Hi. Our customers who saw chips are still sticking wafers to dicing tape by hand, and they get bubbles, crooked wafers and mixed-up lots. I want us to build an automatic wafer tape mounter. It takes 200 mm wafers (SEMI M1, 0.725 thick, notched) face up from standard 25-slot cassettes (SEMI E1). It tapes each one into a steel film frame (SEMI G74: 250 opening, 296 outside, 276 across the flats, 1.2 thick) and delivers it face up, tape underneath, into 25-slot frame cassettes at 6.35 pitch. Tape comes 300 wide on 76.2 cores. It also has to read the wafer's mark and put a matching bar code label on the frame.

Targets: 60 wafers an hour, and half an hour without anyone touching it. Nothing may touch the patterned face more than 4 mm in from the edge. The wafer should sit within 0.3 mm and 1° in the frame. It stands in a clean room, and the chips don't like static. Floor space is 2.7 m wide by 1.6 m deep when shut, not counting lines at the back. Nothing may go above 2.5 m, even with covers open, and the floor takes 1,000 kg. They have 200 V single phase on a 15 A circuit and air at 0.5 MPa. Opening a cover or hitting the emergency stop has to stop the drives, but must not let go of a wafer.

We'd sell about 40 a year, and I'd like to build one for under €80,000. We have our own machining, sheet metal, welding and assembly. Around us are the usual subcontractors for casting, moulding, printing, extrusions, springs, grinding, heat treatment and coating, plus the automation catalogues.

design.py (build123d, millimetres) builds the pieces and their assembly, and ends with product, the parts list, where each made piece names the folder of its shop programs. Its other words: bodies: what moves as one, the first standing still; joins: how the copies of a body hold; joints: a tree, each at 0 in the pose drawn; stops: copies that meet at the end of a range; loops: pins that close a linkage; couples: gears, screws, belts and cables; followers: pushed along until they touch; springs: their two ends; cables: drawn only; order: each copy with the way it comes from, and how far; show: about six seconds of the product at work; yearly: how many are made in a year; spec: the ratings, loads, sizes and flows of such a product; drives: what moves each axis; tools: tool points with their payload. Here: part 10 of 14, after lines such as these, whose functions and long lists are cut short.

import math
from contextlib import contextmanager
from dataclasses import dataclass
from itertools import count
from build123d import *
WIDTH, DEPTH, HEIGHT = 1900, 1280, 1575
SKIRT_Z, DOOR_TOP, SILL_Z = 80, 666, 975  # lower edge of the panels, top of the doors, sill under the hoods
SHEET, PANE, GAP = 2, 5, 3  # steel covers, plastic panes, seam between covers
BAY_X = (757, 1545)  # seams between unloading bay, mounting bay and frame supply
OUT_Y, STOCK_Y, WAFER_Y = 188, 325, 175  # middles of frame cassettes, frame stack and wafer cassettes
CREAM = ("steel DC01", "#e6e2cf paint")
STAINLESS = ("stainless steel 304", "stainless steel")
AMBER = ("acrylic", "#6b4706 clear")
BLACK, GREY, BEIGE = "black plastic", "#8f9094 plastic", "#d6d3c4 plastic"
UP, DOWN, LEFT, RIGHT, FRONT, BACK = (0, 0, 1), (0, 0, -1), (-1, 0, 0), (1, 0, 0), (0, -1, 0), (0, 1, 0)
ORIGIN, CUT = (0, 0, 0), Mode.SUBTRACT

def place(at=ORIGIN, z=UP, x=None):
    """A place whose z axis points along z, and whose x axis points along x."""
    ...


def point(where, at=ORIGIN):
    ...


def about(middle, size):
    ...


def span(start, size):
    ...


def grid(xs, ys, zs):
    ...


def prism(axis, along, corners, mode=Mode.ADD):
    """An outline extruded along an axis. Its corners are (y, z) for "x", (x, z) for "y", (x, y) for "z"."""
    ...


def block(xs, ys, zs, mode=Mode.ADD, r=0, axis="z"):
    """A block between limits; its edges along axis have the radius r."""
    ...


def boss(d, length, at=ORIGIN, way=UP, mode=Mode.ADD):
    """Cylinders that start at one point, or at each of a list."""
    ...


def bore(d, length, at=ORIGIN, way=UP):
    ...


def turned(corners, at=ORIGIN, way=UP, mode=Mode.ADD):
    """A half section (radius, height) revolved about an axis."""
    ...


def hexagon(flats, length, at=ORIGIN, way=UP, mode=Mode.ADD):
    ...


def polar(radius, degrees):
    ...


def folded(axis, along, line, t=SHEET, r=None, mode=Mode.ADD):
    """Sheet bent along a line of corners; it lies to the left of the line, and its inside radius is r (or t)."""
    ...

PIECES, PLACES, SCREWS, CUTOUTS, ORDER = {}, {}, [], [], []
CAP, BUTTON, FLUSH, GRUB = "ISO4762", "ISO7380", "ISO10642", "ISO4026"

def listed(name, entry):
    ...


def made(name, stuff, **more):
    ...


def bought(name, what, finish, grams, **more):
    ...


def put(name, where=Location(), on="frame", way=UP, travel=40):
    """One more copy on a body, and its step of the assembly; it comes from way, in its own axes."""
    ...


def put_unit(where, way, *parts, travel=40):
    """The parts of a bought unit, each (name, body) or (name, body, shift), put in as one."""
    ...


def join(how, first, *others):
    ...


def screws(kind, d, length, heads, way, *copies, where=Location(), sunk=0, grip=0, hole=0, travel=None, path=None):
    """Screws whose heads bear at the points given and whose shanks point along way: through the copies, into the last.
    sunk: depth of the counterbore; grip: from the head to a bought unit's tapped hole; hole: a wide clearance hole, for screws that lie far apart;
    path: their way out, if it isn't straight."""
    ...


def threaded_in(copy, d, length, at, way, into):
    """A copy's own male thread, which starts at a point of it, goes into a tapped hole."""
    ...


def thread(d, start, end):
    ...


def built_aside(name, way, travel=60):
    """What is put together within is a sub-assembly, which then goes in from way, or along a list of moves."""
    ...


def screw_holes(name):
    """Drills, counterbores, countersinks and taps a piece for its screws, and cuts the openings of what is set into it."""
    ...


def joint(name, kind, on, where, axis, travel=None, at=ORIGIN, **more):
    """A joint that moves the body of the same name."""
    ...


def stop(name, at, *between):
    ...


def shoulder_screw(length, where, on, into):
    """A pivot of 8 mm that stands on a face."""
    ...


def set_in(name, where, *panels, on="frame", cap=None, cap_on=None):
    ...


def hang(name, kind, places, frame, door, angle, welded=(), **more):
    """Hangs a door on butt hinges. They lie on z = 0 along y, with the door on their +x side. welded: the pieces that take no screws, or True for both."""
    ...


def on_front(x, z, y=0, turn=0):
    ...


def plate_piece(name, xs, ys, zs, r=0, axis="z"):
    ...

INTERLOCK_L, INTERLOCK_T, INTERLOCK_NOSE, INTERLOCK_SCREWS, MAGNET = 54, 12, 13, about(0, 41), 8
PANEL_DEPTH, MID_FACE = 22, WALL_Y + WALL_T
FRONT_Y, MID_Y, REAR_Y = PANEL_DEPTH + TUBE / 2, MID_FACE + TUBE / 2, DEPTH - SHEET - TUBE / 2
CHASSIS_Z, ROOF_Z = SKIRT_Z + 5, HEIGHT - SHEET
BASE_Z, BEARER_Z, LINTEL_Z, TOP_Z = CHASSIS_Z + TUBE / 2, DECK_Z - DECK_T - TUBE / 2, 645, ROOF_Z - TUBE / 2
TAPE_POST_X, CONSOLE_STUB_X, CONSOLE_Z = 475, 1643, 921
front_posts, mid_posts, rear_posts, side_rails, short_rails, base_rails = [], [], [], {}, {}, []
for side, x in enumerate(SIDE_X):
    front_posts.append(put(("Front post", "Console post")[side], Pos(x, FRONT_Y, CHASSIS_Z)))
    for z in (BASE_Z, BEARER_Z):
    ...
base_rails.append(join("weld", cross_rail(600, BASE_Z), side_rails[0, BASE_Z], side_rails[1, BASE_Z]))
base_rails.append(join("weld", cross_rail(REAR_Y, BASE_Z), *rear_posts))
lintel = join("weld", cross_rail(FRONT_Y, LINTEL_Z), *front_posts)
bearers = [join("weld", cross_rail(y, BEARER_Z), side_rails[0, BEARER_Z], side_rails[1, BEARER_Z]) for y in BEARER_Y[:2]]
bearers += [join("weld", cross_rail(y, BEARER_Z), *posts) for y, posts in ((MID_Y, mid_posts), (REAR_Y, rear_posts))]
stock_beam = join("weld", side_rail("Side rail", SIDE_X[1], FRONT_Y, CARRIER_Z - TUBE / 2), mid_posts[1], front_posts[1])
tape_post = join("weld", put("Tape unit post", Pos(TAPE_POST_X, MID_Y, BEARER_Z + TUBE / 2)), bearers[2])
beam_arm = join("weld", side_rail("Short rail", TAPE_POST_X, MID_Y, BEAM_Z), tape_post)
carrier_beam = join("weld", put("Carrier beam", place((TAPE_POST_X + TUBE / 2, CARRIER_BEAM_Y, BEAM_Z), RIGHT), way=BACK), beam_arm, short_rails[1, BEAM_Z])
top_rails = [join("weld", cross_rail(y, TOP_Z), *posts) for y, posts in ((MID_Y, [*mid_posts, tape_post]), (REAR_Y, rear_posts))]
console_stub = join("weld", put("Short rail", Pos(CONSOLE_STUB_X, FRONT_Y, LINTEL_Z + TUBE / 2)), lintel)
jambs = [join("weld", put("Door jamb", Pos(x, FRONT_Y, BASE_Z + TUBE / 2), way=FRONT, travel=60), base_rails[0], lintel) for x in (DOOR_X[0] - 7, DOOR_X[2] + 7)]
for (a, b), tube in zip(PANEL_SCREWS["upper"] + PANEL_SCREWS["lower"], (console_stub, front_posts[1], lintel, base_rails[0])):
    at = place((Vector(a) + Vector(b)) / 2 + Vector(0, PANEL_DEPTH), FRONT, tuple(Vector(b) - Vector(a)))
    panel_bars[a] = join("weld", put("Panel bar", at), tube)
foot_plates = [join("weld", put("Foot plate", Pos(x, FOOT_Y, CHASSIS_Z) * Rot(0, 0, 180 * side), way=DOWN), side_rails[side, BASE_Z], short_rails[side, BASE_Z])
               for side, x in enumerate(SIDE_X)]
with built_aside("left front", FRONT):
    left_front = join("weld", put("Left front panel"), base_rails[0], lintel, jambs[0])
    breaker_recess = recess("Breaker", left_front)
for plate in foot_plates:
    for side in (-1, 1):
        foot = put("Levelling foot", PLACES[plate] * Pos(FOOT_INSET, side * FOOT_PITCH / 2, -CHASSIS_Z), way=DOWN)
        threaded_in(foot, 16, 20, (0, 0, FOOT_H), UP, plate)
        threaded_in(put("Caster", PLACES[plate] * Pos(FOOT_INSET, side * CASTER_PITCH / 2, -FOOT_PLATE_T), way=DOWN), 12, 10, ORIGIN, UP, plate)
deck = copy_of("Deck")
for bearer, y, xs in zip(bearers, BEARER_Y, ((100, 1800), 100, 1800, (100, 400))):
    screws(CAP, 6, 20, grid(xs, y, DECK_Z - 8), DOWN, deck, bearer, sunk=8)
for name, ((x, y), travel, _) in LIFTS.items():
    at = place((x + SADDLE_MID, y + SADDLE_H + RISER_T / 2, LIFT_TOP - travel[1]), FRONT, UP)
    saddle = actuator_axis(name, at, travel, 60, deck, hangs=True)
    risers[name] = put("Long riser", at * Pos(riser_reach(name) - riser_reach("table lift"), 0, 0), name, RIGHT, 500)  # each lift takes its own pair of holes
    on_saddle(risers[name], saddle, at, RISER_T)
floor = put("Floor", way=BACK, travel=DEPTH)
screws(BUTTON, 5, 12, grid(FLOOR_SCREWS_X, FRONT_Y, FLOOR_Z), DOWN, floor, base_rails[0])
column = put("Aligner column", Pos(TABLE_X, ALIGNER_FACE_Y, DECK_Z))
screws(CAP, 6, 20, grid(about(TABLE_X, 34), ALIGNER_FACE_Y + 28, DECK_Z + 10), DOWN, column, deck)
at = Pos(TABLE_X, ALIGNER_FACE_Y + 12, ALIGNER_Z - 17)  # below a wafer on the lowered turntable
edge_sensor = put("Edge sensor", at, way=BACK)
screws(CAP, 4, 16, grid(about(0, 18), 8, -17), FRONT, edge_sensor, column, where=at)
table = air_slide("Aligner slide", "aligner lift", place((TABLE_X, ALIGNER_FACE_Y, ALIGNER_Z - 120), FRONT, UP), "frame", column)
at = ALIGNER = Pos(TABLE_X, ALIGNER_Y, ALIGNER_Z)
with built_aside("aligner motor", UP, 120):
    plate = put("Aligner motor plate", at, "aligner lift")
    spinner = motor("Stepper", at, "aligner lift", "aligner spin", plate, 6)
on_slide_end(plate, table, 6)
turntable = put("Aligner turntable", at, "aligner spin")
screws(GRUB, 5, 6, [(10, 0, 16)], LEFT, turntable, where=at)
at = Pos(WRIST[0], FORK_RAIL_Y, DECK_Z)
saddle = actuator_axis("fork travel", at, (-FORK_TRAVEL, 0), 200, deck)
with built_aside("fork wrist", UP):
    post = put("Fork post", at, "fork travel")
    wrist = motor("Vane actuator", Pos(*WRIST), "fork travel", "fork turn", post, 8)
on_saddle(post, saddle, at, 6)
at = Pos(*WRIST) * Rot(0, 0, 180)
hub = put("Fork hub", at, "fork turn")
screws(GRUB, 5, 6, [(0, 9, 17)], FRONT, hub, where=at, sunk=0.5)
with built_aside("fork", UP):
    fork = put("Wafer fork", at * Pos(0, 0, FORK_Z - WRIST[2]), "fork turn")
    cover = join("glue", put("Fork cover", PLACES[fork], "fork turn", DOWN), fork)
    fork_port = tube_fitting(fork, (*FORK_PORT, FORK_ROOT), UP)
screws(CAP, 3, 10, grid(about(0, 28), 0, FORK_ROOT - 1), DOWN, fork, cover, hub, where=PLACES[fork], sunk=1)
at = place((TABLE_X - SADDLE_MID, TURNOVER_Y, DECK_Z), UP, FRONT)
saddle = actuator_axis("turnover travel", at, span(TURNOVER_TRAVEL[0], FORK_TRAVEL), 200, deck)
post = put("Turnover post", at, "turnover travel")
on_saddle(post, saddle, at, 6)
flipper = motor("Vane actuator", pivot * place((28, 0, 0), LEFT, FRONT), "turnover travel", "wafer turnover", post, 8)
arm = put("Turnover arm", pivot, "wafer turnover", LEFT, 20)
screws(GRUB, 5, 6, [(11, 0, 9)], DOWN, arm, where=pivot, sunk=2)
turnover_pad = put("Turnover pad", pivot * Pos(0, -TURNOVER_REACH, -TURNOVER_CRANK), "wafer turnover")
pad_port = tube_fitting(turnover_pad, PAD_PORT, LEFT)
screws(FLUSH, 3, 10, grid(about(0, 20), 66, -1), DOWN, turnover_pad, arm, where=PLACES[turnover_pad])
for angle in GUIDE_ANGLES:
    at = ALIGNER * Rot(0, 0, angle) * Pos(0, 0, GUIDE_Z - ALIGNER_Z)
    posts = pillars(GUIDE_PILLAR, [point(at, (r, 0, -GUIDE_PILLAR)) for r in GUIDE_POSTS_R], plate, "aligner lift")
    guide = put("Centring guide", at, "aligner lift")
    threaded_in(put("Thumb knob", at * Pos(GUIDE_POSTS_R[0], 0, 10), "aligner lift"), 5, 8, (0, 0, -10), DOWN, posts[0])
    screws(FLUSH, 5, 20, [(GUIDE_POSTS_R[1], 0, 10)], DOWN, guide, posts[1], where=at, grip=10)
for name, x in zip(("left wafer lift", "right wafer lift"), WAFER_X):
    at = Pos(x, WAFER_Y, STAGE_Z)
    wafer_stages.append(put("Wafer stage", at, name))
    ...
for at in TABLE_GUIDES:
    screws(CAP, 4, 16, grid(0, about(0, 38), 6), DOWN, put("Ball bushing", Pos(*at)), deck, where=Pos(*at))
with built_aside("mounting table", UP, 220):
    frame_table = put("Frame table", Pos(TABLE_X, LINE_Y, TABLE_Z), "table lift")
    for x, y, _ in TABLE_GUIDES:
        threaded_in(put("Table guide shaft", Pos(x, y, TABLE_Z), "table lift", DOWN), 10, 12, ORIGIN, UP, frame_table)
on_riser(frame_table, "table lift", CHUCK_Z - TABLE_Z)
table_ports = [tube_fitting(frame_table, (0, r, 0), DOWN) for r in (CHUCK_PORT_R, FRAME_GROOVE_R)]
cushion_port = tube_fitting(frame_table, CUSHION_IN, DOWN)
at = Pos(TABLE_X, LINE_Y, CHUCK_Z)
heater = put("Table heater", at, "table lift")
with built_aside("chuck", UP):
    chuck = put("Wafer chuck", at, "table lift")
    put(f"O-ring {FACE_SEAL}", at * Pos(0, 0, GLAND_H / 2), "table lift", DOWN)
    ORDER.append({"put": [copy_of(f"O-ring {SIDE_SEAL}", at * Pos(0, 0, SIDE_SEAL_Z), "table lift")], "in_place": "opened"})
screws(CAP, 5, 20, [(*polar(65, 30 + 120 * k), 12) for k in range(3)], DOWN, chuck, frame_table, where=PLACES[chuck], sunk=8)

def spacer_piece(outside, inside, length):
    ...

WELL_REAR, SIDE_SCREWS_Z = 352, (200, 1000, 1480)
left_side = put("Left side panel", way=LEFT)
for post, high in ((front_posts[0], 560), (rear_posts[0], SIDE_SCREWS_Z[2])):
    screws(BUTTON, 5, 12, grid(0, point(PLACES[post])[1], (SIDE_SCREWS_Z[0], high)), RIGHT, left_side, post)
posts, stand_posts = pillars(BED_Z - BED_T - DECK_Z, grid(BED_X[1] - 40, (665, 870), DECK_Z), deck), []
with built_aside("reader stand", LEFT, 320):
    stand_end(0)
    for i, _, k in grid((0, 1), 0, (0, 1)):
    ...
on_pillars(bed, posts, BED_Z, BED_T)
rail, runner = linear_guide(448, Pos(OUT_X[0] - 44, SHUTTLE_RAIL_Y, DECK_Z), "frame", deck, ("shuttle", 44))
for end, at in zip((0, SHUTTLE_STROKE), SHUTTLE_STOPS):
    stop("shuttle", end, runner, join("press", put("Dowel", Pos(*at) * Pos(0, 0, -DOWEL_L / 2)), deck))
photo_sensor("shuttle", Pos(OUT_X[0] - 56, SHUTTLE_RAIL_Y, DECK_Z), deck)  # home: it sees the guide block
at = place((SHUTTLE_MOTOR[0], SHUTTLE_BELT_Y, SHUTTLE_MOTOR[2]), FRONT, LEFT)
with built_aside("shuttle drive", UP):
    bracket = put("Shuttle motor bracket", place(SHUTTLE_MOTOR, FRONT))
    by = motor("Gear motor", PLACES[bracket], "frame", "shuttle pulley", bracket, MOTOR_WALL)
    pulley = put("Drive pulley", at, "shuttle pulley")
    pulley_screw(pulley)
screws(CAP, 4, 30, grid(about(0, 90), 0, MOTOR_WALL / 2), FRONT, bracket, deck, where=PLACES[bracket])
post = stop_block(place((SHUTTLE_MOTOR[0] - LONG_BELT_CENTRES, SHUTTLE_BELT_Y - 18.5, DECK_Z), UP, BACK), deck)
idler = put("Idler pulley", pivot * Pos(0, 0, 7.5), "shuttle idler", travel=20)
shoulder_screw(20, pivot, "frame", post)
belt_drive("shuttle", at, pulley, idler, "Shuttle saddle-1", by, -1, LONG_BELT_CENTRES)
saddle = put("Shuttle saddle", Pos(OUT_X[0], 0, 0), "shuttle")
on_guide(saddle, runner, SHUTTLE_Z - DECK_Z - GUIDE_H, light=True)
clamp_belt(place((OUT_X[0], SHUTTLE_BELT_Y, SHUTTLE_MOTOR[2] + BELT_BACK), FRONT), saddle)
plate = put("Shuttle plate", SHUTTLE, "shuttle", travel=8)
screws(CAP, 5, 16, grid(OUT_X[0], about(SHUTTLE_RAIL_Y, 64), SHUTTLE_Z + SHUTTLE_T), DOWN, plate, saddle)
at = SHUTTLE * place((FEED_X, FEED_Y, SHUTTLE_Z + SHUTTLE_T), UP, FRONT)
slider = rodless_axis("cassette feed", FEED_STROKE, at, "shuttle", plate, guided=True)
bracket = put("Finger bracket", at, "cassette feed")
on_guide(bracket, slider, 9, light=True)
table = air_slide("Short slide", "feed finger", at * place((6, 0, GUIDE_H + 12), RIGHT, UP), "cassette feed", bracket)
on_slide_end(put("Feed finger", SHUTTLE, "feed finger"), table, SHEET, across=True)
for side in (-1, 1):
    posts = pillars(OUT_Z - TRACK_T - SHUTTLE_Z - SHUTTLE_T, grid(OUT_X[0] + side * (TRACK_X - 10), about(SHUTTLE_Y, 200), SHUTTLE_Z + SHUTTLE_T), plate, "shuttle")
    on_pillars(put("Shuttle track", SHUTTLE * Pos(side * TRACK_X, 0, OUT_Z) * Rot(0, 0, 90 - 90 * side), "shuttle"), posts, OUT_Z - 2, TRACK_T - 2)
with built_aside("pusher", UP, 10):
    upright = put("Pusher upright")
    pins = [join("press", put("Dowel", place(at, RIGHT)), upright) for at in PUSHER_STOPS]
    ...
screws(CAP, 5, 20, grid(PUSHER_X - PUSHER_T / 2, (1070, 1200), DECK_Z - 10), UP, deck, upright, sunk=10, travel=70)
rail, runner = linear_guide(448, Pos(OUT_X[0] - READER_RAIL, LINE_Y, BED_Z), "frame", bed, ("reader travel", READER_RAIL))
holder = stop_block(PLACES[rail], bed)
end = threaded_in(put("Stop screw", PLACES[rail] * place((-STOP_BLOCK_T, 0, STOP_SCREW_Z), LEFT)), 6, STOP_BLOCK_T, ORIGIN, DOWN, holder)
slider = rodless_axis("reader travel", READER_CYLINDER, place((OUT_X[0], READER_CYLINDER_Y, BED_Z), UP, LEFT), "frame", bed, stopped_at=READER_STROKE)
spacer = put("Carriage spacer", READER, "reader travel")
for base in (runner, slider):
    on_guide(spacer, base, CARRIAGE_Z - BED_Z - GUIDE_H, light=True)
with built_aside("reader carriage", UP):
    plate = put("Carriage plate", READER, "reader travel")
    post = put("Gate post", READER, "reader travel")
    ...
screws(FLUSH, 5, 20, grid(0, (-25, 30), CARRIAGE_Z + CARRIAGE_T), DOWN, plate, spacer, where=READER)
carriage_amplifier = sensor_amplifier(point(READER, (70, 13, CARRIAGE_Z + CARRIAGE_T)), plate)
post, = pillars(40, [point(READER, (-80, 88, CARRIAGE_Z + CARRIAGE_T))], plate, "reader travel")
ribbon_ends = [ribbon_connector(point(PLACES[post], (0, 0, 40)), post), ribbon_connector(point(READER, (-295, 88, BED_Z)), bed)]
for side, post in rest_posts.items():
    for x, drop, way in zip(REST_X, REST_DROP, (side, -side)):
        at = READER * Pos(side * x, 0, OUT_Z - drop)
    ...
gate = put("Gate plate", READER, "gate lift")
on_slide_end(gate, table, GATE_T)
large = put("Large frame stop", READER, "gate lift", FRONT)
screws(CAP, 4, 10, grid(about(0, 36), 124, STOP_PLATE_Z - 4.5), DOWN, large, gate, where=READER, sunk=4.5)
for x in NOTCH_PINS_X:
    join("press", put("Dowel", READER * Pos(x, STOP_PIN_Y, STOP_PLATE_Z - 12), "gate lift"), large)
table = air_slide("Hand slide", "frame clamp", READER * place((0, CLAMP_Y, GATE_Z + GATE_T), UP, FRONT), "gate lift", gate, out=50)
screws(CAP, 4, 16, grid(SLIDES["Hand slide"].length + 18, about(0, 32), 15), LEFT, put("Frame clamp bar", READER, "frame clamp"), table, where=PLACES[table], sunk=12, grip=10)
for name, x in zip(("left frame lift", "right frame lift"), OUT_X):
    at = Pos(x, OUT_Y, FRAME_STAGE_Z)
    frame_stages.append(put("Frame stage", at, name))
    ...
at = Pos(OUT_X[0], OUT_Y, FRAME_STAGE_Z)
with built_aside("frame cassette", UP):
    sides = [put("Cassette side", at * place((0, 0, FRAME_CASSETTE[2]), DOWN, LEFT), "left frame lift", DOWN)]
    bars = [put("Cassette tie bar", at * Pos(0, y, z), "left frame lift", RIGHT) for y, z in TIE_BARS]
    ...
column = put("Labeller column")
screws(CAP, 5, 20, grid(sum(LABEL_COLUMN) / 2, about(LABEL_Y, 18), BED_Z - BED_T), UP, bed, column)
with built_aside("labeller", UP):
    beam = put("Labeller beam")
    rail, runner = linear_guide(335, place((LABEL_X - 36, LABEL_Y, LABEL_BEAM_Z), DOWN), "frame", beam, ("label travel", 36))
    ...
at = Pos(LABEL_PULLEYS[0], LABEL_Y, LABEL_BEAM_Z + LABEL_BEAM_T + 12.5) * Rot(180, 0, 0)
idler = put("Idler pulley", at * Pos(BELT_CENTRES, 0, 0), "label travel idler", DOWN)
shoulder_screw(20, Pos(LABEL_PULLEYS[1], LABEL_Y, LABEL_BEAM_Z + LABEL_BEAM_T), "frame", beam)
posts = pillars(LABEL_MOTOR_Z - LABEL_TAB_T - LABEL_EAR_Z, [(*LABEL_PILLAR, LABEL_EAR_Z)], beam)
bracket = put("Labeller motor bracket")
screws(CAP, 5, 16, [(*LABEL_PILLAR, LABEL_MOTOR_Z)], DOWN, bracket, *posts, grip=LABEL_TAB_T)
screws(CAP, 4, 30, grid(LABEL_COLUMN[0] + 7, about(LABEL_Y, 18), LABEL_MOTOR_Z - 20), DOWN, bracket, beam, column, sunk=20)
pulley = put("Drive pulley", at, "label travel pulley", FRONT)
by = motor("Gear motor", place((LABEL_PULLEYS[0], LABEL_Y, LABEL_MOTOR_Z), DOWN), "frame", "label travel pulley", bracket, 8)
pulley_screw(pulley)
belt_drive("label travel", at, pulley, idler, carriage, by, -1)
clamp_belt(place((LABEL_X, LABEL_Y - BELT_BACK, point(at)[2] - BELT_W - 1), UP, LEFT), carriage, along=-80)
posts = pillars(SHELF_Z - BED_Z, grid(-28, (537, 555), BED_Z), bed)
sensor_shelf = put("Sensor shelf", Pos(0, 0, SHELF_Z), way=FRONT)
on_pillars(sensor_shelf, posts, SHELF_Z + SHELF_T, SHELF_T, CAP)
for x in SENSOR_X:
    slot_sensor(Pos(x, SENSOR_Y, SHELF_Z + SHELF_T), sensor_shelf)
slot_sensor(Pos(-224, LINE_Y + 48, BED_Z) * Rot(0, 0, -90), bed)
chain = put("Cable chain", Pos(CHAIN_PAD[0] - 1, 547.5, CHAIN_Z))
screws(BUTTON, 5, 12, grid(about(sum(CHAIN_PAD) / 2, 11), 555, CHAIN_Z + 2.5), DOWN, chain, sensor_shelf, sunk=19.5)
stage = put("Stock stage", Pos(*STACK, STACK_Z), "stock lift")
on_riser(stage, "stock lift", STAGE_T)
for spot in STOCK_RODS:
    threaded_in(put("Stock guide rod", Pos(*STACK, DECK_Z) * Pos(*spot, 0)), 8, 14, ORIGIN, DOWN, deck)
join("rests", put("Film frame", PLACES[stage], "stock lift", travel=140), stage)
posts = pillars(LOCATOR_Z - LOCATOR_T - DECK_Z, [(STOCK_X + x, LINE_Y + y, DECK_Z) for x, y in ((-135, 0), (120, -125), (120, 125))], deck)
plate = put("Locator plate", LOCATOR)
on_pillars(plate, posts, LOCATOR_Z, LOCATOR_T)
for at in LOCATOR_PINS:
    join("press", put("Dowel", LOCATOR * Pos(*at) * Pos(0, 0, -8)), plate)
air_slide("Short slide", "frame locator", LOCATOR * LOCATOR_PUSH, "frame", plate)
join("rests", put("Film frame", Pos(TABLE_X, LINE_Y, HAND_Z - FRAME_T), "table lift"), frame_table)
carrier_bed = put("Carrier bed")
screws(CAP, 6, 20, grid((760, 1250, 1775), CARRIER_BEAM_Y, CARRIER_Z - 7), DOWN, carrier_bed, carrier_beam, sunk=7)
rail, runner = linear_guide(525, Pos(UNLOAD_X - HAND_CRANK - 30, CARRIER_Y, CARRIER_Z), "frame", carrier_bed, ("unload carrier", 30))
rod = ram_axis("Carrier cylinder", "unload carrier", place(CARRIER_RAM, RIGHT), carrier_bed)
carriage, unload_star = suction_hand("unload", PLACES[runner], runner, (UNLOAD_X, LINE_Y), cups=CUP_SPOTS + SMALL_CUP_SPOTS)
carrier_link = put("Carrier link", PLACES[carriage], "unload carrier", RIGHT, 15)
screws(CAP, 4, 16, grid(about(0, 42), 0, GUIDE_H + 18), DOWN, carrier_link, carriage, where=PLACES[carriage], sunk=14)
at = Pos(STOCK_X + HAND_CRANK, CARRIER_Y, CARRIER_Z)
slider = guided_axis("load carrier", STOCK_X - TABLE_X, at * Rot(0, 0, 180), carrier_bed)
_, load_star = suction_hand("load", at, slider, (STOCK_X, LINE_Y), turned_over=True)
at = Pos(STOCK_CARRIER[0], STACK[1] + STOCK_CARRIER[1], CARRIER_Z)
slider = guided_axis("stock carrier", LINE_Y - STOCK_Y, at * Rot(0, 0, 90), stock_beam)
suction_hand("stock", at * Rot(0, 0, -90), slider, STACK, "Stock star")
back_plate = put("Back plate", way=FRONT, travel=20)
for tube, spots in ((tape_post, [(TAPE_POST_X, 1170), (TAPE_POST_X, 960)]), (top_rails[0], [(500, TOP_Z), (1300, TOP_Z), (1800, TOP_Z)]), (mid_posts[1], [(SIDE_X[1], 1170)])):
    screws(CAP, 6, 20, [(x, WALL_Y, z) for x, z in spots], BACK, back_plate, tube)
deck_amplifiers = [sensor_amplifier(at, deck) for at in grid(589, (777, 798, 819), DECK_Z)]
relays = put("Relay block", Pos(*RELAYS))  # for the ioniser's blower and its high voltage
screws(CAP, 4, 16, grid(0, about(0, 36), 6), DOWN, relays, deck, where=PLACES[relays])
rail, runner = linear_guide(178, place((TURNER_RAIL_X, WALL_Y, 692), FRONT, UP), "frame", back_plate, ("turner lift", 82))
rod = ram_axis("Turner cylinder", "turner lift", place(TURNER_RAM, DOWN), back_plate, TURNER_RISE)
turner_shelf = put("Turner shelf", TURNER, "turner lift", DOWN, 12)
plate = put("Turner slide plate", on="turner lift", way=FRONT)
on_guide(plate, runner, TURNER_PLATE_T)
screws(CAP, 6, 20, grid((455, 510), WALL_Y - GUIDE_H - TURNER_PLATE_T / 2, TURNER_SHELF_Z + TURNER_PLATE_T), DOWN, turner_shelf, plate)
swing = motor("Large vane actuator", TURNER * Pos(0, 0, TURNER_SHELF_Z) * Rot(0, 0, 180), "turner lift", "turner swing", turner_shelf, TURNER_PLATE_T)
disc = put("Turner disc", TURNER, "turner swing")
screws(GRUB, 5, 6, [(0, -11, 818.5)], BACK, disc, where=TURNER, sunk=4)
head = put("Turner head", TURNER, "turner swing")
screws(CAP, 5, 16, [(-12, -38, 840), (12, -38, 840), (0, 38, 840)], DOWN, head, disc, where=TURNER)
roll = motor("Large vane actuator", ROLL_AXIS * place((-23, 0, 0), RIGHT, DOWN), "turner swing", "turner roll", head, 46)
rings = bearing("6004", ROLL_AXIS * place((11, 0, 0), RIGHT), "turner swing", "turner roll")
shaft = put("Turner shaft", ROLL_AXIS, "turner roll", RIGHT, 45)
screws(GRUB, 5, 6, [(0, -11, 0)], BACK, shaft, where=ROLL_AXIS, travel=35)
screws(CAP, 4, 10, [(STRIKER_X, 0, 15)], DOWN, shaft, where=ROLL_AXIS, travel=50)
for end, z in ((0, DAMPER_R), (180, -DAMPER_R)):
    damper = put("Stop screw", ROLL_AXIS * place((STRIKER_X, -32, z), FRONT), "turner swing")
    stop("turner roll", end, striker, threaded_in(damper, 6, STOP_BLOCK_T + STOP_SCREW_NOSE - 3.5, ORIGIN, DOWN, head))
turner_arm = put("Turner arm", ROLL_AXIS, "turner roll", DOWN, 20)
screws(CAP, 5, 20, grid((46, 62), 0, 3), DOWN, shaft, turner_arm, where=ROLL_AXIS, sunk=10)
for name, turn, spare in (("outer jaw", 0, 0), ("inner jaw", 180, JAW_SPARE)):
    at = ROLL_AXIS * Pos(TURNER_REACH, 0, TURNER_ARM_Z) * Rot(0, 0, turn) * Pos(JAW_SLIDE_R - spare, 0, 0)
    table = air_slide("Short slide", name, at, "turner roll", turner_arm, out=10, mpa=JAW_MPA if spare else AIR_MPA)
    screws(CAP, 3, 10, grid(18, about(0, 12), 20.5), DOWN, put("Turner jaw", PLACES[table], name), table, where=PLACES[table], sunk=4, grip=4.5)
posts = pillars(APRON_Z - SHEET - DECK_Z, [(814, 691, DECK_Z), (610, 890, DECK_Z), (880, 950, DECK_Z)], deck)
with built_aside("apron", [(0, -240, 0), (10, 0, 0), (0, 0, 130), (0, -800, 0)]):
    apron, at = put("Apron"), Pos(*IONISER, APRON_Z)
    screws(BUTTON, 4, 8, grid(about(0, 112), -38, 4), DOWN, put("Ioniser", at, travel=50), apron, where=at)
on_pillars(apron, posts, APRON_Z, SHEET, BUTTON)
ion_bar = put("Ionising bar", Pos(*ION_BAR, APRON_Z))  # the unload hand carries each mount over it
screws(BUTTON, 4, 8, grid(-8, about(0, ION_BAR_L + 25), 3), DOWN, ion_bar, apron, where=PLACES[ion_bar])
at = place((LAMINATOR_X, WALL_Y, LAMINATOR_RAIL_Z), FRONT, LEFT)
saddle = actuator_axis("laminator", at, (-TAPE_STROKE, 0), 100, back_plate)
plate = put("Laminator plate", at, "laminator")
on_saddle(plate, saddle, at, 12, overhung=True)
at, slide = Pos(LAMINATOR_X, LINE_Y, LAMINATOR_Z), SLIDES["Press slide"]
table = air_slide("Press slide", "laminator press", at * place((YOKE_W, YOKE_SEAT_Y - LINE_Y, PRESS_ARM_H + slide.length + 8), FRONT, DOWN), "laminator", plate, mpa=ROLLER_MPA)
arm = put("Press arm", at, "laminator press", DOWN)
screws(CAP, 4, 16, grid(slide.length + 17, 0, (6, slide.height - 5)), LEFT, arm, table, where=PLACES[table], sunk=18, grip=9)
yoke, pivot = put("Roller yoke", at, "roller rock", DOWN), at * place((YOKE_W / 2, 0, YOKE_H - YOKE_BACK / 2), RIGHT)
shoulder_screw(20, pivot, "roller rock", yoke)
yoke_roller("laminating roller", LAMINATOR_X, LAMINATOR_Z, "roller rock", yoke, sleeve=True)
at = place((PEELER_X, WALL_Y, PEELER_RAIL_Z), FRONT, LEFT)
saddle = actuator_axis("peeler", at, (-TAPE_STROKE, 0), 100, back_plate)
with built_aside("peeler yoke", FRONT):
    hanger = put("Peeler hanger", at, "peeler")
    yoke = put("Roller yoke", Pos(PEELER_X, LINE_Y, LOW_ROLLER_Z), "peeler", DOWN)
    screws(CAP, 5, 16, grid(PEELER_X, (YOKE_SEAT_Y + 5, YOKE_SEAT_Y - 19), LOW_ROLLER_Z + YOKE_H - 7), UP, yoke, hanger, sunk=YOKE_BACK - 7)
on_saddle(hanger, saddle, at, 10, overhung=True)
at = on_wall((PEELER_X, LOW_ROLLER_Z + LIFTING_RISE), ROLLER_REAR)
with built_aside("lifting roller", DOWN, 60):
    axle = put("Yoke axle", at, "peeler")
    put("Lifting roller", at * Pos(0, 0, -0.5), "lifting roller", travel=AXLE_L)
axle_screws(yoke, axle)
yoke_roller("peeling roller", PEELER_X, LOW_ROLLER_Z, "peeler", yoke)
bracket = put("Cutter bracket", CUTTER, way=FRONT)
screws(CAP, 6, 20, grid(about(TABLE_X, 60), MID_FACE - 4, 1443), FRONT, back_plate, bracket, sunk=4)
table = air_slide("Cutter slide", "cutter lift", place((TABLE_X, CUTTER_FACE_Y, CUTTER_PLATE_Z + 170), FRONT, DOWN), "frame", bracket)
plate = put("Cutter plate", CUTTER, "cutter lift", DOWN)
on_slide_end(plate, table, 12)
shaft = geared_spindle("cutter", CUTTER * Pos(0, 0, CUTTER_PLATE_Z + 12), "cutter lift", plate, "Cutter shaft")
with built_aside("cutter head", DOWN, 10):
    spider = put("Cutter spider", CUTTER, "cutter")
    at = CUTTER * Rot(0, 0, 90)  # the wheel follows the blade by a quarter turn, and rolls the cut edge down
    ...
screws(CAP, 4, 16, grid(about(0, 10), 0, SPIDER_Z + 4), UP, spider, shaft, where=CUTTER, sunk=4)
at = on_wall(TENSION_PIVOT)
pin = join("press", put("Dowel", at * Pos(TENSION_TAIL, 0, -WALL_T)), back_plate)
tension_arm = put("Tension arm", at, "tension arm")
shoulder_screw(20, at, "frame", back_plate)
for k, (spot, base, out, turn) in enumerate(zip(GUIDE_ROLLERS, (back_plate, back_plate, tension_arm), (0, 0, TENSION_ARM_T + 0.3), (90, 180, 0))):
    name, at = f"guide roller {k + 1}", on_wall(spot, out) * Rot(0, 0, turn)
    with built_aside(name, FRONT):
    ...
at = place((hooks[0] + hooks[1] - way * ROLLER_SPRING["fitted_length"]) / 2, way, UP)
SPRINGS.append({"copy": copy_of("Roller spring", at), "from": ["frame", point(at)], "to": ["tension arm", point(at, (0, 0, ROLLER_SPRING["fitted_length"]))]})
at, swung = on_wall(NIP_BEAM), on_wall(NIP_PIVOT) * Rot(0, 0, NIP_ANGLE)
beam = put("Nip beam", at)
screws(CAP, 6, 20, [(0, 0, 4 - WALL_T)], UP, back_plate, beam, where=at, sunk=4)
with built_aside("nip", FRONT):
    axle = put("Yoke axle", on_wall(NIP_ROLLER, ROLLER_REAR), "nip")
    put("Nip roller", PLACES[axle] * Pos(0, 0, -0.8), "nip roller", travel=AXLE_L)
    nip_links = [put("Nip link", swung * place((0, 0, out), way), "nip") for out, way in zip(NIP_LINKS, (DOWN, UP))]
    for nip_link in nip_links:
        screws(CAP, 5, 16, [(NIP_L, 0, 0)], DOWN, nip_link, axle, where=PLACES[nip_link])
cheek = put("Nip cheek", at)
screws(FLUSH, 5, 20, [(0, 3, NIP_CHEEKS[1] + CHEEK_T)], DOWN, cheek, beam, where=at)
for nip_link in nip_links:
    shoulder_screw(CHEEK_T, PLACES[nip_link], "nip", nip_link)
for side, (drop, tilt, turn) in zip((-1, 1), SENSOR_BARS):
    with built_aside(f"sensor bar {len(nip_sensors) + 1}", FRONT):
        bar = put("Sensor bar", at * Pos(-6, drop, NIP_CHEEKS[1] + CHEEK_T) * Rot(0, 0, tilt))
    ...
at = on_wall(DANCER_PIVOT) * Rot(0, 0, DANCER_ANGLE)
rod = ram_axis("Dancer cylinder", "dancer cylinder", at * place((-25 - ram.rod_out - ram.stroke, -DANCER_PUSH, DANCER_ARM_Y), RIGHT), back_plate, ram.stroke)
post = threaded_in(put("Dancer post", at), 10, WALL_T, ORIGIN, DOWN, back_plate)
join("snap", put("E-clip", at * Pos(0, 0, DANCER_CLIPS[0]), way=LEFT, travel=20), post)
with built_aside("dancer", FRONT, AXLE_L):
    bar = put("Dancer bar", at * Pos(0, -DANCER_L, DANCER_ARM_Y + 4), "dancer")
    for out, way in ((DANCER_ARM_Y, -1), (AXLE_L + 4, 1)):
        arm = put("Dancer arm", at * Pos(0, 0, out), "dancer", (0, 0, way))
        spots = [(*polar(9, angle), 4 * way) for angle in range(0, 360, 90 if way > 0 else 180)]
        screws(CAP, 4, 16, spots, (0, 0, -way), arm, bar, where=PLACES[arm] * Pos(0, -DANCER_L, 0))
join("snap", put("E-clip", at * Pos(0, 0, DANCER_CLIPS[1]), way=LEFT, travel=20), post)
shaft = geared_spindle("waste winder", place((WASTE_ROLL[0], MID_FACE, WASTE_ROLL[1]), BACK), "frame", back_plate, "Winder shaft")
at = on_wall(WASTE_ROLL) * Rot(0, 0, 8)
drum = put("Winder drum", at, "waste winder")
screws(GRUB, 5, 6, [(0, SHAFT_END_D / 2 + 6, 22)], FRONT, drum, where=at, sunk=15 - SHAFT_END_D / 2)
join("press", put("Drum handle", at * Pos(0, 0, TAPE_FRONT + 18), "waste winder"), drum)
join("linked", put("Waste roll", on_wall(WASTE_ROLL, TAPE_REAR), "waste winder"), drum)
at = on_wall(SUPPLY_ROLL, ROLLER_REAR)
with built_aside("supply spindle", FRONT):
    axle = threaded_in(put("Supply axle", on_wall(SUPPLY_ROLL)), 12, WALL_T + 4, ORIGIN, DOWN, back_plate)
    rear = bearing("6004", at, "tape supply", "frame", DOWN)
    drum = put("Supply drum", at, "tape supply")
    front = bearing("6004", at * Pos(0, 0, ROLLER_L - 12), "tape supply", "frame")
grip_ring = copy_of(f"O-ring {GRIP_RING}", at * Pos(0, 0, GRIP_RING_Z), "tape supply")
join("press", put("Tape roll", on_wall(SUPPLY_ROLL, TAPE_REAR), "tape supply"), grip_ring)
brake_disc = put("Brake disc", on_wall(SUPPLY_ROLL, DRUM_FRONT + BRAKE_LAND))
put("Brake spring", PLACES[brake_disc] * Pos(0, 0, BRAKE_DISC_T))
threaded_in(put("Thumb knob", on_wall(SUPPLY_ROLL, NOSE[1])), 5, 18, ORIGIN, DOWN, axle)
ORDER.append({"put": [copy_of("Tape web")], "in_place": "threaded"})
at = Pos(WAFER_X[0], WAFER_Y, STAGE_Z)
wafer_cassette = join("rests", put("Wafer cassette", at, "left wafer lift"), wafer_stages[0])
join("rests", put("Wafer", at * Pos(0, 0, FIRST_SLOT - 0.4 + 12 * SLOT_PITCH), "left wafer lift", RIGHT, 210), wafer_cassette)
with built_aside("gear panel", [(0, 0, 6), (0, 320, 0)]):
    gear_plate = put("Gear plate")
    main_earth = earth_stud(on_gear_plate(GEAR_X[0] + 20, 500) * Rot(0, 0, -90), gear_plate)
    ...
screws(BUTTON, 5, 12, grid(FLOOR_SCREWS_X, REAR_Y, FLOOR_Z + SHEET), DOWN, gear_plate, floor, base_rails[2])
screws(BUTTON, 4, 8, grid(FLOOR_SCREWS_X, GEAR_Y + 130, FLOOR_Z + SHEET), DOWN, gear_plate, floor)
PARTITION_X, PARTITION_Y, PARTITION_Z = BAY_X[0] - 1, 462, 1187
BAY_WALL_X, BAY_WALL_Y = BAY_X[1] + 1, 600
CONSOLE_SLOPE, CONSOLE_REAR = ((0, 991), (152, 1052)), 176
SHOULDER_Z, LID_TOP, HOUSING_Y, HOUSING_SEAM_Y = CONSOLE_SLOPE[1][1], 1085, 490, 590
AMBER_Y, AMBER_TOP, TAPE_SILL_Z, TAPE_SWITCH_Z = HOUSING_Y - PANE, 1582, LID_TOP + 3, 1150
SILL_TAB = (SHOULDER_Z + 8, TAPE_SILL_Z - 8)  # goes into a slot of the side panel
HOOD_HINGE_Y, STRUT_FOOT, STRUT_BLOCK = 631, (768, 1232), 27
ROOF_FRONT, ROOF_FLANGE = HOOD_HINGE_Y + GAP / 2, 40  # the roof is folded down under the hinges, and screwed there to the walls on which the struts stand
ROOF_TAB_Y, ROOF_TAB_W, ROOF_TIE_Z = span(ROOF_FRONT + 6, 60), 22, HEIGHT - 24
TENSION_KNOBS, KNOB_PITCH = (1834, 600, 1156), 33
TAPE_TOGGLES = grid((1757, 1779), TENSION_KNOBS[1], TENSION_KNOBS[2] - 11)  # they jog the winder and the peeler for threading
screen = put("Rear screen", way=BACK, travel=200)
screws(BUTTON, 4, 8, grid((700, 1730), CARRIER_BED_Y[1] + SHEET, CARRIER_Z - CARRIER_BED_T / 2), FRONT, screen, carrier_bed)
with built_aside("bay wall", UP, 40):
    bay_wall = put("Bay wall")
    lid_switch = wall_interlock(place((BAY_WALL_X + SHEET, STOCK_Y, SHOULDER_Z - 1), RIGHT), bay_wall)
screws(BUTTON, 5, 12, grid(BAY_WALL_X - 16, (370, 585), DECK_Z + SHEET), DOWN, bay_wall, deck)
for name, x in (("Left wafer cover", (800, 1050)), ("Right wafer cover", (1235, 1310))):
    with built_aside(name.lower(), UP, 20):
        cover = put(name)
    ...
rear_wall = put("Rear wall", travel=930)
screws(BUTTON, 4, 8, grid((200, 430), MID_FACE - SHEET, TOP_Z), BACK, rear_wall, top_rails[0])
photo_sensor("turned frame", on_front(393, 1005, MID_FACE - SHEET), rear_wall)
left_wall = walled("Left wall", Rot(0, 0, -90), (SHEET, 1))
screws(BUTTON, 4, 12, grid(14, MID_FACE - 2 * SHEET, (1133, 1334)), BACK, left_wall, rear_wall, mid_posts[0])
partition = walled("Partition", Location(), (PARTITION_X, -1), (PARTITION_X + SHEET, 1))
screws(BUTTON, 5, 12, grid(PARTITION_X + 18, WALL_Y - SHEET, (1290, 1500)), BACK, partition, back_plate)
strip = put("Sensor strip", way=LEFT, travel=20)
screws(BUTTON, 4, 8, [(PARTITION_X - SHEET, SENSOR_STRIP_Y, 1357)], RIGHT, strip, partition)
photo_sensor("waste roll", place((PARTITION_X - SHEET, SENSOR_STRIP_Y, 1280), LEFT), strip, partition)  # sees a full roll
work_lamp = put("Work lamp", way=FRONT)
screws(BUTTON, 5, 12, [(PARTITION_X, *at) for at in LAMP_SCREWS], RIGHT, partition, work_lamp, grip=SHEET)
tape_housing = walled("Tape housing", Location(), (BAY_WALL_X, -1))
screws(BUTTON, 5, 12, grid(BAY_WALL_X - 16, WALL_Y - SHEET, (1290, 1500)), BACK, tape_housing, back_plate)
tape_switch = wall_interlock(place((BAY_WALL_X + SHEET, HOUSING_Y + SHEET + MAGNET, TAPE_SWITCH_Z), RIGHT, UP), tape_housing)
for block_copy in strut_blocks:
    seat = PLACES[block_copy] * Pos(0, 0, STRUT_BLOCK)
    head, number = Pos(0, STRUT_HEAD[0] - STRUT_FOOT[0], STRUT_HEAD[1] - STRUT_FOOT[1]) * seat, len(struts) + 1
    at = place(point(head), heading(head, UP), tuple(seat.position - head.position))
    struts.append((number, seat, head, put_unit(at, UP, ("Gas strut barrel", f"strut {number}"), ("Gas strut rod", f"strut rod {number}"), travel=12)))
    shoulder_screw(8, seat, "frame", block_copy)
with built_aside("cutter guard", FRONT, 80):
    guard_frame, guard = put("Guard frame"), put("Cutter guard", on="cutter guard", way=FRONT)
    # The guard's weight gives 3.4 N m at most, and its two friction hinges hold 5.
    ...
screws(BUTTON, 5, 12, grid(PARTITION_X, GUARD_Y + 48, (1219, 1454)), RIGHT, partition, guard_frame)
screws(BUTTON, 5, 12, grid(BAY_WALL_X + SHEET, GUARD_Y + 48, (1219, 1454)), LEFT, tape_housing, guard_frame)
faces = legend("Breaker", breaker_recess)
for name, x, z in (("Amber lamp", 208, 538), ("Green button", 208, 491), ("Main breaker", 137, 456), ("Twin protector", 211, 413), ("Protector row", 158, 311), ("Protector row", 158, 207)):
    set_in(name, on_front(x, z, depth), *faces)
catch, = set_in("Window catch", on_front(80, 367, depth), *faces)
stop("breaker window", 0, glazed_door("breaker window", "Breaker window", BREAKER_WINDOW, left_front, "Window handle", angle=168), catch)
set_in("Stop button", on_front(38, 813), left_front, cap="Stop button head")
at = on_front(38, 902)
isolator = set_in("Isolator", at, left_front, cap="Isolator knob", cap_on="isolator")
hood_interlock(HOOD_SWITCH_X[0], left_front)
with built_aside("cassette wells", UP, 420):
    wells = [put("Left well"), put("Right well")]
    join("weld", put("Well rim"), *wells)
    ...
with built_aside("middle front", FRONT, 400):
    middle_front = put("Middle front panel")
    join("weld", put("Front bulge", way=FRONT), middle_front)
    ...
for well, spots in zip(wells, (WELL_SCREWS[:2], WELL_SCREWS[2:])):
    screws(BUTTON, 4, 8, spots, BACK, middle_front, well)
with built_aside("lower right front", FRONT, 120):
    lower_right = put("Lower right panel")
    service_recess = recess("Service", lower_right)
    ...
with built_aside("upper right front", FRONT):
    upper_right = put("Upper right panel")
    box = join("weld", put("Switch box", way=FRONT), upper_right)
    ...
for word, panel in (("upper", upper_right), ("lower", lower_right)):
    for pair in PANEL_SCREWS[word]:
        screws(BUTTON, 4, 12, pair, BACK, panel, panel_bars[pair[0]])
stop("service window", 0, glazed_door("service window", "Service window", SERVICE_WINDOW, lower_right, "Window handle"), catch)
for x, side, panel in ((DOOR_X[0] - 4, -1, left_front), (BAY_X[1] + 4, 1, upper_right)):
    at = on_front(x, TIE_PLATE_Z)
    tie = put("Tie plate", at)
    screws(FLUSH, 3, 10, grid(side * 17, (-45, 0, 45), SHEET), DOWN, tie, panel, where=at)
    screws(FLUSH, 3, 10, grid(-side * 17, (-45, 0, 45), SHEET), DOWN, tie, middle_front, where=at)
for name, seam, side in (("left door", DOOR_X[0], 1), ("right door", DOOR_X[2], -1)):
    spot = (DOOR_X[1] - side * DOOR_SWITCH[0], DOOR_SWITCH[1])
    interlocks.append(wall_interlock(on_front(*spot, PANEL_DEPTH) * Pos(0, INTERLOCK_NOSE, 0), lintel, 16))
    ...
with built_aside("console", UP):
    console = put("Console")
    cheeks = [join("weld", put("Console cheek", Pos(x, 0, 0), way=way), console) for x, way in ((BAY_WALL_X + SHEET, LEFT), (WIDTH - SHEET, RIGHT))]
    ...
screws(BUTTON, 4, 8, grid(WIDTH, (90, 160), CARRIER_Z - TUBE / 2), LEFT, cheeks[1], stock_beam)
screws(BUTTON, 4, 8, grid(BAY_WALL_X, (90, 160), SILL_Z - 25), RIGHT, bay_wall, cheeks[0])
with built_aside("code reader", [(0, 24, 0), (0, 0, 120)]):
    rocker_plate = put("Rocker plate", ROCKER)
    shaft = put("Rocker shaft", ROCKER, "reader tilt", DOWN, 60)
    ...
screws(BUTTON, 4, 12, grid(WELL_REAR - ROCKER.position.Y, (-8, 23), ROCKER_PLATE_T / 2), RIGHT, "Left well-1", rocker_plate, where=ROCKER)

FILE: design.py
# ================================================================ sides, back and roof
REAR_SEAM, GLAND, FAN = WIDTH / 2, (-300, 180), (WIDTH, (MID_Y + REAR_Y) / 2, 360)


@made("Right side panel", CREAM)
def make_right_side_panel():
    front, rear, step = PANEL_DEPTH, DEPTH - SHEET, CONSOLE_REAR + 11
    with BuildPart() as p:
        prism("x", span(WIDTH, -SHEET), [(front, SKIRT_Z), (rear, SKIRT_Z), (rear, ROOF_Z), (HOUSING_SEAM_Y + 1, ROOF_Z), (HOUSING_SEAM_Y + 1, TAPE_SILL_Z),
                                         (HOUSING_Y - 10, TAPE_SILL_Z), (HOUSING_Y - 10, SHOULDER_Z), (step, SHOULDER_Z), (step, CONSOLE_Z - 21), (front, CONSOLE_Z - 21)])
        block(span(WIDTH, -SHEET), about(HOUSING_Y + SHEET / 2, SHEET + 0.6), (SILL_TAB[0] - 0.5, SILL_TAB[1] + 0.5), CUT)
        screw_holes("Right side panel")
    return p.part


@made("Back panel", CREAM)
def make_back_panel():
    with BuildPart() as p:
        block(about(0, REAR_SEAM - 1), span(DEPTH, -SHEET), (SKIRT_Z, ROOF_Z))
        with BuildSketch(Plane.XZ.offset(-DEPTH)):  # vents
            with Locations((0, 420)), GridLocations(140, 20, 3, 8):
                SlotOverall(110, 6)
        extrude(amount=SHEET, mode=CUT)
        screw_holes("Back panel")
    return p.part


AIR_OUTLET = (-60, 0, 25)


@bought("Filter regulator", "lockable venting shut-off valve, filter and regulator G1/4 with gauge and bracket, 0.5 MPa", "aluminium", 700)
def make_filter_regulator():
    x, _, z = AIR_OUTLET
    with BuildPart() as p:
        block(about(0, 120), (-20, 40), (0, 5), r=4)
        block((x, -x), about(0, 40), about(z, 40), r=4, axis="x")
        turned([(0, 0), (17, 0), (17, 85, 12), (4, 85), (4, 95), (0, 95)], (0, 0, z), FRONT)  # bowl and drain
        boss(28, 55, grid(about(0, 80), 0, z), BACK)  # knobs
        boss(36, 12, (-40, 0, z + 20))  # gauge
        bore(11.4, 12, (-x, 0, z), LEFT)
        screw_holes("Filter regulator")
    return p.part


@made("Roof", CREAM)
def make_roof():
    flat = ROOF_FRONT + 6
    with BuildPart() as p:
        prism("z", (ROOF_Z, HEIGHT), [(0, flat), (BAY_WALL_X, flat), (BAY_WALL_X, HOUSING_Y), (WIDTH, HOUSING_Y), (WIDTH, DEPTH), (0, DEPTH)])
        folded("x", (0, BAY_WALL_X - GAP), [(flat, HEIGHT), (ROOF_FRONT, HEIGHT), (ROOF_FRONT, HEIGHT - ROOF_FLANGE)])
        bore(14, SHEET, (*TOWER, ROOF_Z))
        screw_holes("Roof")
    return p.part


TOWER, TOWER_D, LENS_Z, LENS_H, LENS_PITCH = (484, 700), 50, 358, 51, 60
SIGNAL_TOWER = "signal tower 50, green, amber and red, 24 V 6 W, on a pole with flange"


@bought("Signal tower", SIGNAL_TOWER, "#b5b7bb paint", 800)
def make_signal_tower():
    r = TOWER_D / 2
    tiers = [p for k in range(3) for z in [LENS_Z + k * LENS_PITCH] for p in ((r, z), (r - 3, z), (r - 3, z + LENS_H), (r, z + LENS_H))]
    top = LENS_Z + 3 * LENS_PITCH
    with BuildPart() as p:
        turned([(0, 0), (43, 0), (43, 12, 3), (16, 18, 8), (14, 64), (9, 64), (9, 276), (r, 276, 4), *tiers, (r, top, 3), (0, top)])
        screw_holes("Signal tower")
    return p.part


for word, colour in (("Green", "#0d7a55"), ("Amber", "#3d1c0e"), ("Red", "#7a0f1c")):
    bought(f"{word} lens", SIGNAL_TOWER, f"{colour} plastic", 25)(lambda: spacer_piece(TOWER_D, TOWER_D - 6, LENS_H))

# A turn-button: swung forward, its ball lies on the shut left hood and keeps it down for transport. The gas struts alone hold the hood open.
STAY_PIVOT, STAY_L = (360, TOWER[1], HEIGHT), 142


@made("Stay bracket", STAINLESS)
def make_stay_bracket():
    with BuildPart() as p:
        folded("x", (-38, 29), [(-16, 0), (13, 0), (13, 26)], 3)
        screw_holes("Stay bracket")
    return p.part


@made("Stay lever", STAINLESS)
def make_stay_lever():
    with BuildPart() as p:
        block((-STAY_L, 0), about(0, 13), (12, 22))
        boss(13, 19.8, (0, 0, 3.1))
        bore(8.05, 25)
        screw_holes("Stay lever")
    return p.part


@bought("Ball knob", "ball knob 32 with stud M5", BLACK, 22, threads=[thread(5, ORIGIN, (0, 0, -8))])
def make_ball_knob():
    with BuildPart() as p:
        with Locations((0, 0, 15.5)):
            Sphere(16)
        split(bisect_by=Plane.XY)
        boss(5, 8, ORIGIN, DOWN)
    return p.part


with built_aside("right side", RIGHT, 130):
    right_side = put("Right side panel")
    knob_bracket = join("weld", put("Knob bracket", way=LEFT), right_side)
    for k in (-1, 0, 1):
        set_in("Speed knob", place(TENSION_KNOBS, FRONT) * Pos(k * KNOB_PITCH, 0, 0), knob_bracket)
    for spot in TAPE_TOGGLES:
        set_in("Toggle switch", place(spot, FRONT), knob_bracket)
    fan, = set_in("Filter fan", place(FAN, RIGHT), right_side)  # blows along the gear plate and out of the back's vents
for post, heights in ((front_posts[1], (SIDE_SCREWS_Z[0], 850)), (mid_posts[1], SIDE_SCREWS_Z[2]), (rear_posts[1], SIDE_SCREWS_Z[0])):
    screws(BUTTON, 5, 12, grid(WIDTH, point(PLACES[post])[1], heights), LEFT, right_side, post)
with built_aside("stocker lid", UP):
    lid = put("Stocker lid", Pos(0, 0, LID_TOP) * Rot(-90, 0, 0), "stocker lid")
    hang("stocker lid", "Hood hinge", [place((WIDTH, STOCK_Y, SHOULDER_Z), RIGHT, UP)], right_side, lid, 180, welded=True, holds_by="hand")
    screws(BUTTON, 4, 8, grid((1630, 1820), (CONSOLE_REAR + 10, AMBER_Y - 24), LID_TOP), DOWN, lid, put("Lid pane", on="stocker lid", way=DOWN))
    join("glue", put("Interlock magnet", place((BAY_WALL_X + SHEET, STOCK_Y, SHOULDER_Z + MAGNET / 2), LEFT), "stocker lid", DOWN), lid)
stop("stocker lid", 0, lid, console)
for x in about(REAR_SEAM, REAR_SEAM):
    with built_aside(f"back {x:.0f}", BACK):
        back = put("Back panel", Pos(x, 0, 0))
        set_in("Gland", place((x + GLAND[0], DEPTH, GLAND[1]), BACK), back)  # mains on the left, air on the right
    for rail, z in ((base_rails[2], BASE_Z), (top_rails[1], TOP_Z)):
        screws(BUTTON, 5, 12, grid(about(x, 800), DEPTH, z), FRONT, back, rail)
at = place((x + GLAND[0] - 130, DEPTH, GLAND[1] + 130), BACK, LEFT)
service_unit = put("Filter regulator", at)

screws(BUTTON, 4, 12, grid(about(0, 30), 30, 5), DOWN, service_unit, back, where=at)
roof = put("Roof")
screws(BUTTON, 5, 12, grid((120, 1760), REAR_Y, HEIGHT), DOWN, roof, top_rails[1], hole=6.2)
screws(BUTTON, 4, 8, [(13, ROOF_FRONT, ROOF_TIE_Z)], BACK, roof, left_wall)
for wall, x in ((partition, PARTITION_X), (tape_housing, BAY_WALL_X)):
    screws(BUTTON, 4, 8, [(x + ROOF_TAB_W / 2, ROOF_TAB_Y[0] + 20, HEIGHT)], DOWN, roof, wall)
at = Pos(*TOWER, HEIGHT)
tower, *_ = put_unit(at, UP, ("Signal tower", "frame"), *[(f"{word} lens", "frame", Pos(0, 0, LENS_Z + k * LENS_PITCH)) for k, word in enumerate(("Green", "Amber", "Red"))])
screws(CAP, 4, 10, [(*polar(34, 90 + 120 * k), 7) for k in range(3)], DOWN, tower, roof, where=at, sunk=11)
at = Pos(*STAY_PIVOT)
bracket = join("weld", put("Stay bracket", at), roof)
lever = put("Stay lever", at, "hood stay")
shoulder_screw(20, at * Pos(0, 0, 3), "frame", bracket)
CUTOUTS.append((roof, at, Face(Wire.make_circle(4))))
threaded_in(put("Ball knob", at * place((-STAY_L, 0, 17), LEFT), "hood stay"), 5, 8, ORIGIN, DOWN, lever)
joint("hood stay", "hinge", "frame", at, UP, (0, 157), (0, 0, 12))

# ---------------------------------------------------------------- tape door, with its amber pane and the mimic panel
MIMIC = ((1593, 1857), (1328, 1486))
MIMIC_LAMPS = [(1673, 1468), (1748, 1468), (1816, 1468), (1637, 1407), (1684, 1407), (1751, 1407), (1820, 1407), (1637, 1375), (1751, 1375), (1820, 1375),
               (1637, 1345), (1684, 1345), (1720, 1351), (1751, 1351), (1783, 1351), (1717, 1426), (1790, 1426)]


@made("Tape door", CREAM)
def make_tape_door():
    with BuildPart() as p:
        folded("z", (TAPE_SILL_Z + 2, ROOF_Z - 1), [(BAY_WALL_X, HOUSING_Y), (WIDTH, HOUSING_Y), (WIDTH, HOUSING_SEAM_Y - 1)])
        block((BAY_WALL_X + 22, WIDTH - 22), about(HOUSING_Y, 10), (LID_TOP + 26, ROOF_Z - 14), CUT, r=3, axis="y")
        screw_holes("Tape door")
    return p.part


@made("Amber pane", AMBER)
def make_amber_pane():
    (x0, x1), (z0, z1) = MIMIC
    with BuildPart() as p:
        block((BAY_WALL_X, WIDTH), span(AMBER_Y, PANE), (LID_TOP + 12, AMBER_TOP), r=2, axis="y")
        block((x0 + 20, x1 - 20), span(AMBER_Y, PANE), (z0 + 6, z1 - 6), CUT, r=3, axis="y")  # room for the board's parts
        screw_holes("Amber pane")
    return p.part


@made("Mimic plate", ("aluminium 5052-H32", "white paint"))
def make_mimic_plate():
    with BuildPart() as p:
        block(MIMIC[0], span(AMBER_Y, -SHEET), MIMIC[1], r=1, axis="y")
        bore(6, SHEET, [(x, AMBER_Y, z) for x, z in MIMIC_LAMPS], FRONT)
        screw_holes("Mimic plate")
    return p.part


BOARD_T, BOARD_PLUG = 1.6, (26, 117)  # its ribbon plug stands on the back
MIMIC_BOARD = on_front(MIMIC[0][0], MIMIC[1][0], HOUSING_Y + BOARD_T)


@made("Mimic board", ("FR4", "green"))
def make_mimic_board():  # carries the mimic panel's 17 lamps and their resistors
    return plate_piece("Mimic board", *[(0, b - a) for a, b in MIMIC], (0, BOARD_T))


@listed("Nut M4", {"bought": "ISO4032 M4", "finish": "stainless steel"})
def make_nut():
    with BuildPart() as p:
        hexagon(7, 3.2)
        bore(4, 3.2)
    return p.part


with built_aside("tape door", FRONT):
    door = put("Tape door", on="tape door")
    magnet = join("glue", put("Interlock magnet", on_front(BAY_WALL_X + SHEET + INTERLOCK_T / 2, TAPE_SWITCH_Z, HOUSING_Y + SHEET, 90), "tape door", DOWN), door)
    amber = put("Amber pane", on="tape door", way=FRONT)
    spots = [(1726, AMBER_Y, ROOF_Z - 7), *grid(WIDTH - 12, AMBER_Y, (1116, 1266, 1420, ROOF_Z - 7)), *grid(BAY_WALL_X + 12, AMBER_Y, (1116, ROOF_Z - 7))]
    screws(BUTTON, 4, 8, spots, BACK, amber, door)
    mimic = put("Mimic plate", on="tape door", way=FRONT)
    mimic_board = put("Mimic board", MIMIC_BOARD, "tape door", DOWN, 20)
    for x, y, z in grid((MIMIC[0][0] + 7, MIMIC[0][1] - 7), AMBER_Y - SHEET, (1356, 1458)):
        nut = put("Nut M4", place((x, HOUSING_Y + BOARD_T, z), BACK), "tape door", travel=10)
        screws(BUTTON, 4, 12, [(x, y, z)], BACK, mimic, amber, mimic_board, nut, grip=SHEET + PANE + BOARD_T)
hang("tape door", "Hood hinge", [place((WIDTH, HOUSING_SEAM_Y, z), RIGHT, FRONT) for z in (1170, 1490)], right_side, door, 180, welded=True)
stop("tape door", 0, magnet, tape_switch)

# ================================================================ two hoods on gas struts
HOOD_X = {"Left": (0, BAY_X[0] - GAP / 2), "Right": (BAY_X[0] + GAP / 2, BAY_X[1] - 1)}
HOOD_FRONT, HOOD_KNEE, HOOD_BROW, HOOD_FRAME_Y = 5, 1193, (328, 1538), 350
HOOD_LIP, SKIRT_FLANGE, STRIP_Y = 1516, 24, span(350, -PANE)
HANDLE_UP = 58  # from the knee, up the slope
TOP_STRIP_Z = {"Left": (HOOD_LIP + 2, ROOF_Z - 3), "Right": (HOOD_LIP + 2, HOOD_BROW[1])}


def hood_top(word):
    with BuildPart() as p:
        folded("x", HOOD_X[word], [(HOOD_HINGE_Y - GAP / 2, HEIGHT), (HOOD_FRAME_Y, HEIGHT), (HOOD_FRAME_Y, HOOD_LIP)])
        screw_holes(f"{word} hood top")
    return p.part


def hood_pane(word):
    with BuildPart() as p:
        folded("x", HOOD_X[word], [(STRIP_Y[0], HOOD_BROW[1]), HOOD_BROW, (HOOD_FRONT, HOOD_KNEE), (HOOD_FRONT, SILL_Z)], PANE)
        screw_holes(f"{word} hood pane")
    return p.part


def skirt_piece(name, side, edge):
    low, root = edge[-1][1], HOOD_FRAME_Y + 6
    flange = [(0, root), (0, HOOD_FRAME_Y), (side * SKIRT_FLANGE, HOOD_FRAME_Y)]
    with BuildPart() as p:
        prism("x", span(0, side * SHEET), [(root, low), (root, ROOF_Z), *edge])
        folded("z", (low, HOOD_LIP - 1), flange[::side])
        screw_holes(name)
    return p.part


@made("Left hood top", CREAM)
def make_left_hood_top():
    return hood_top("Left")
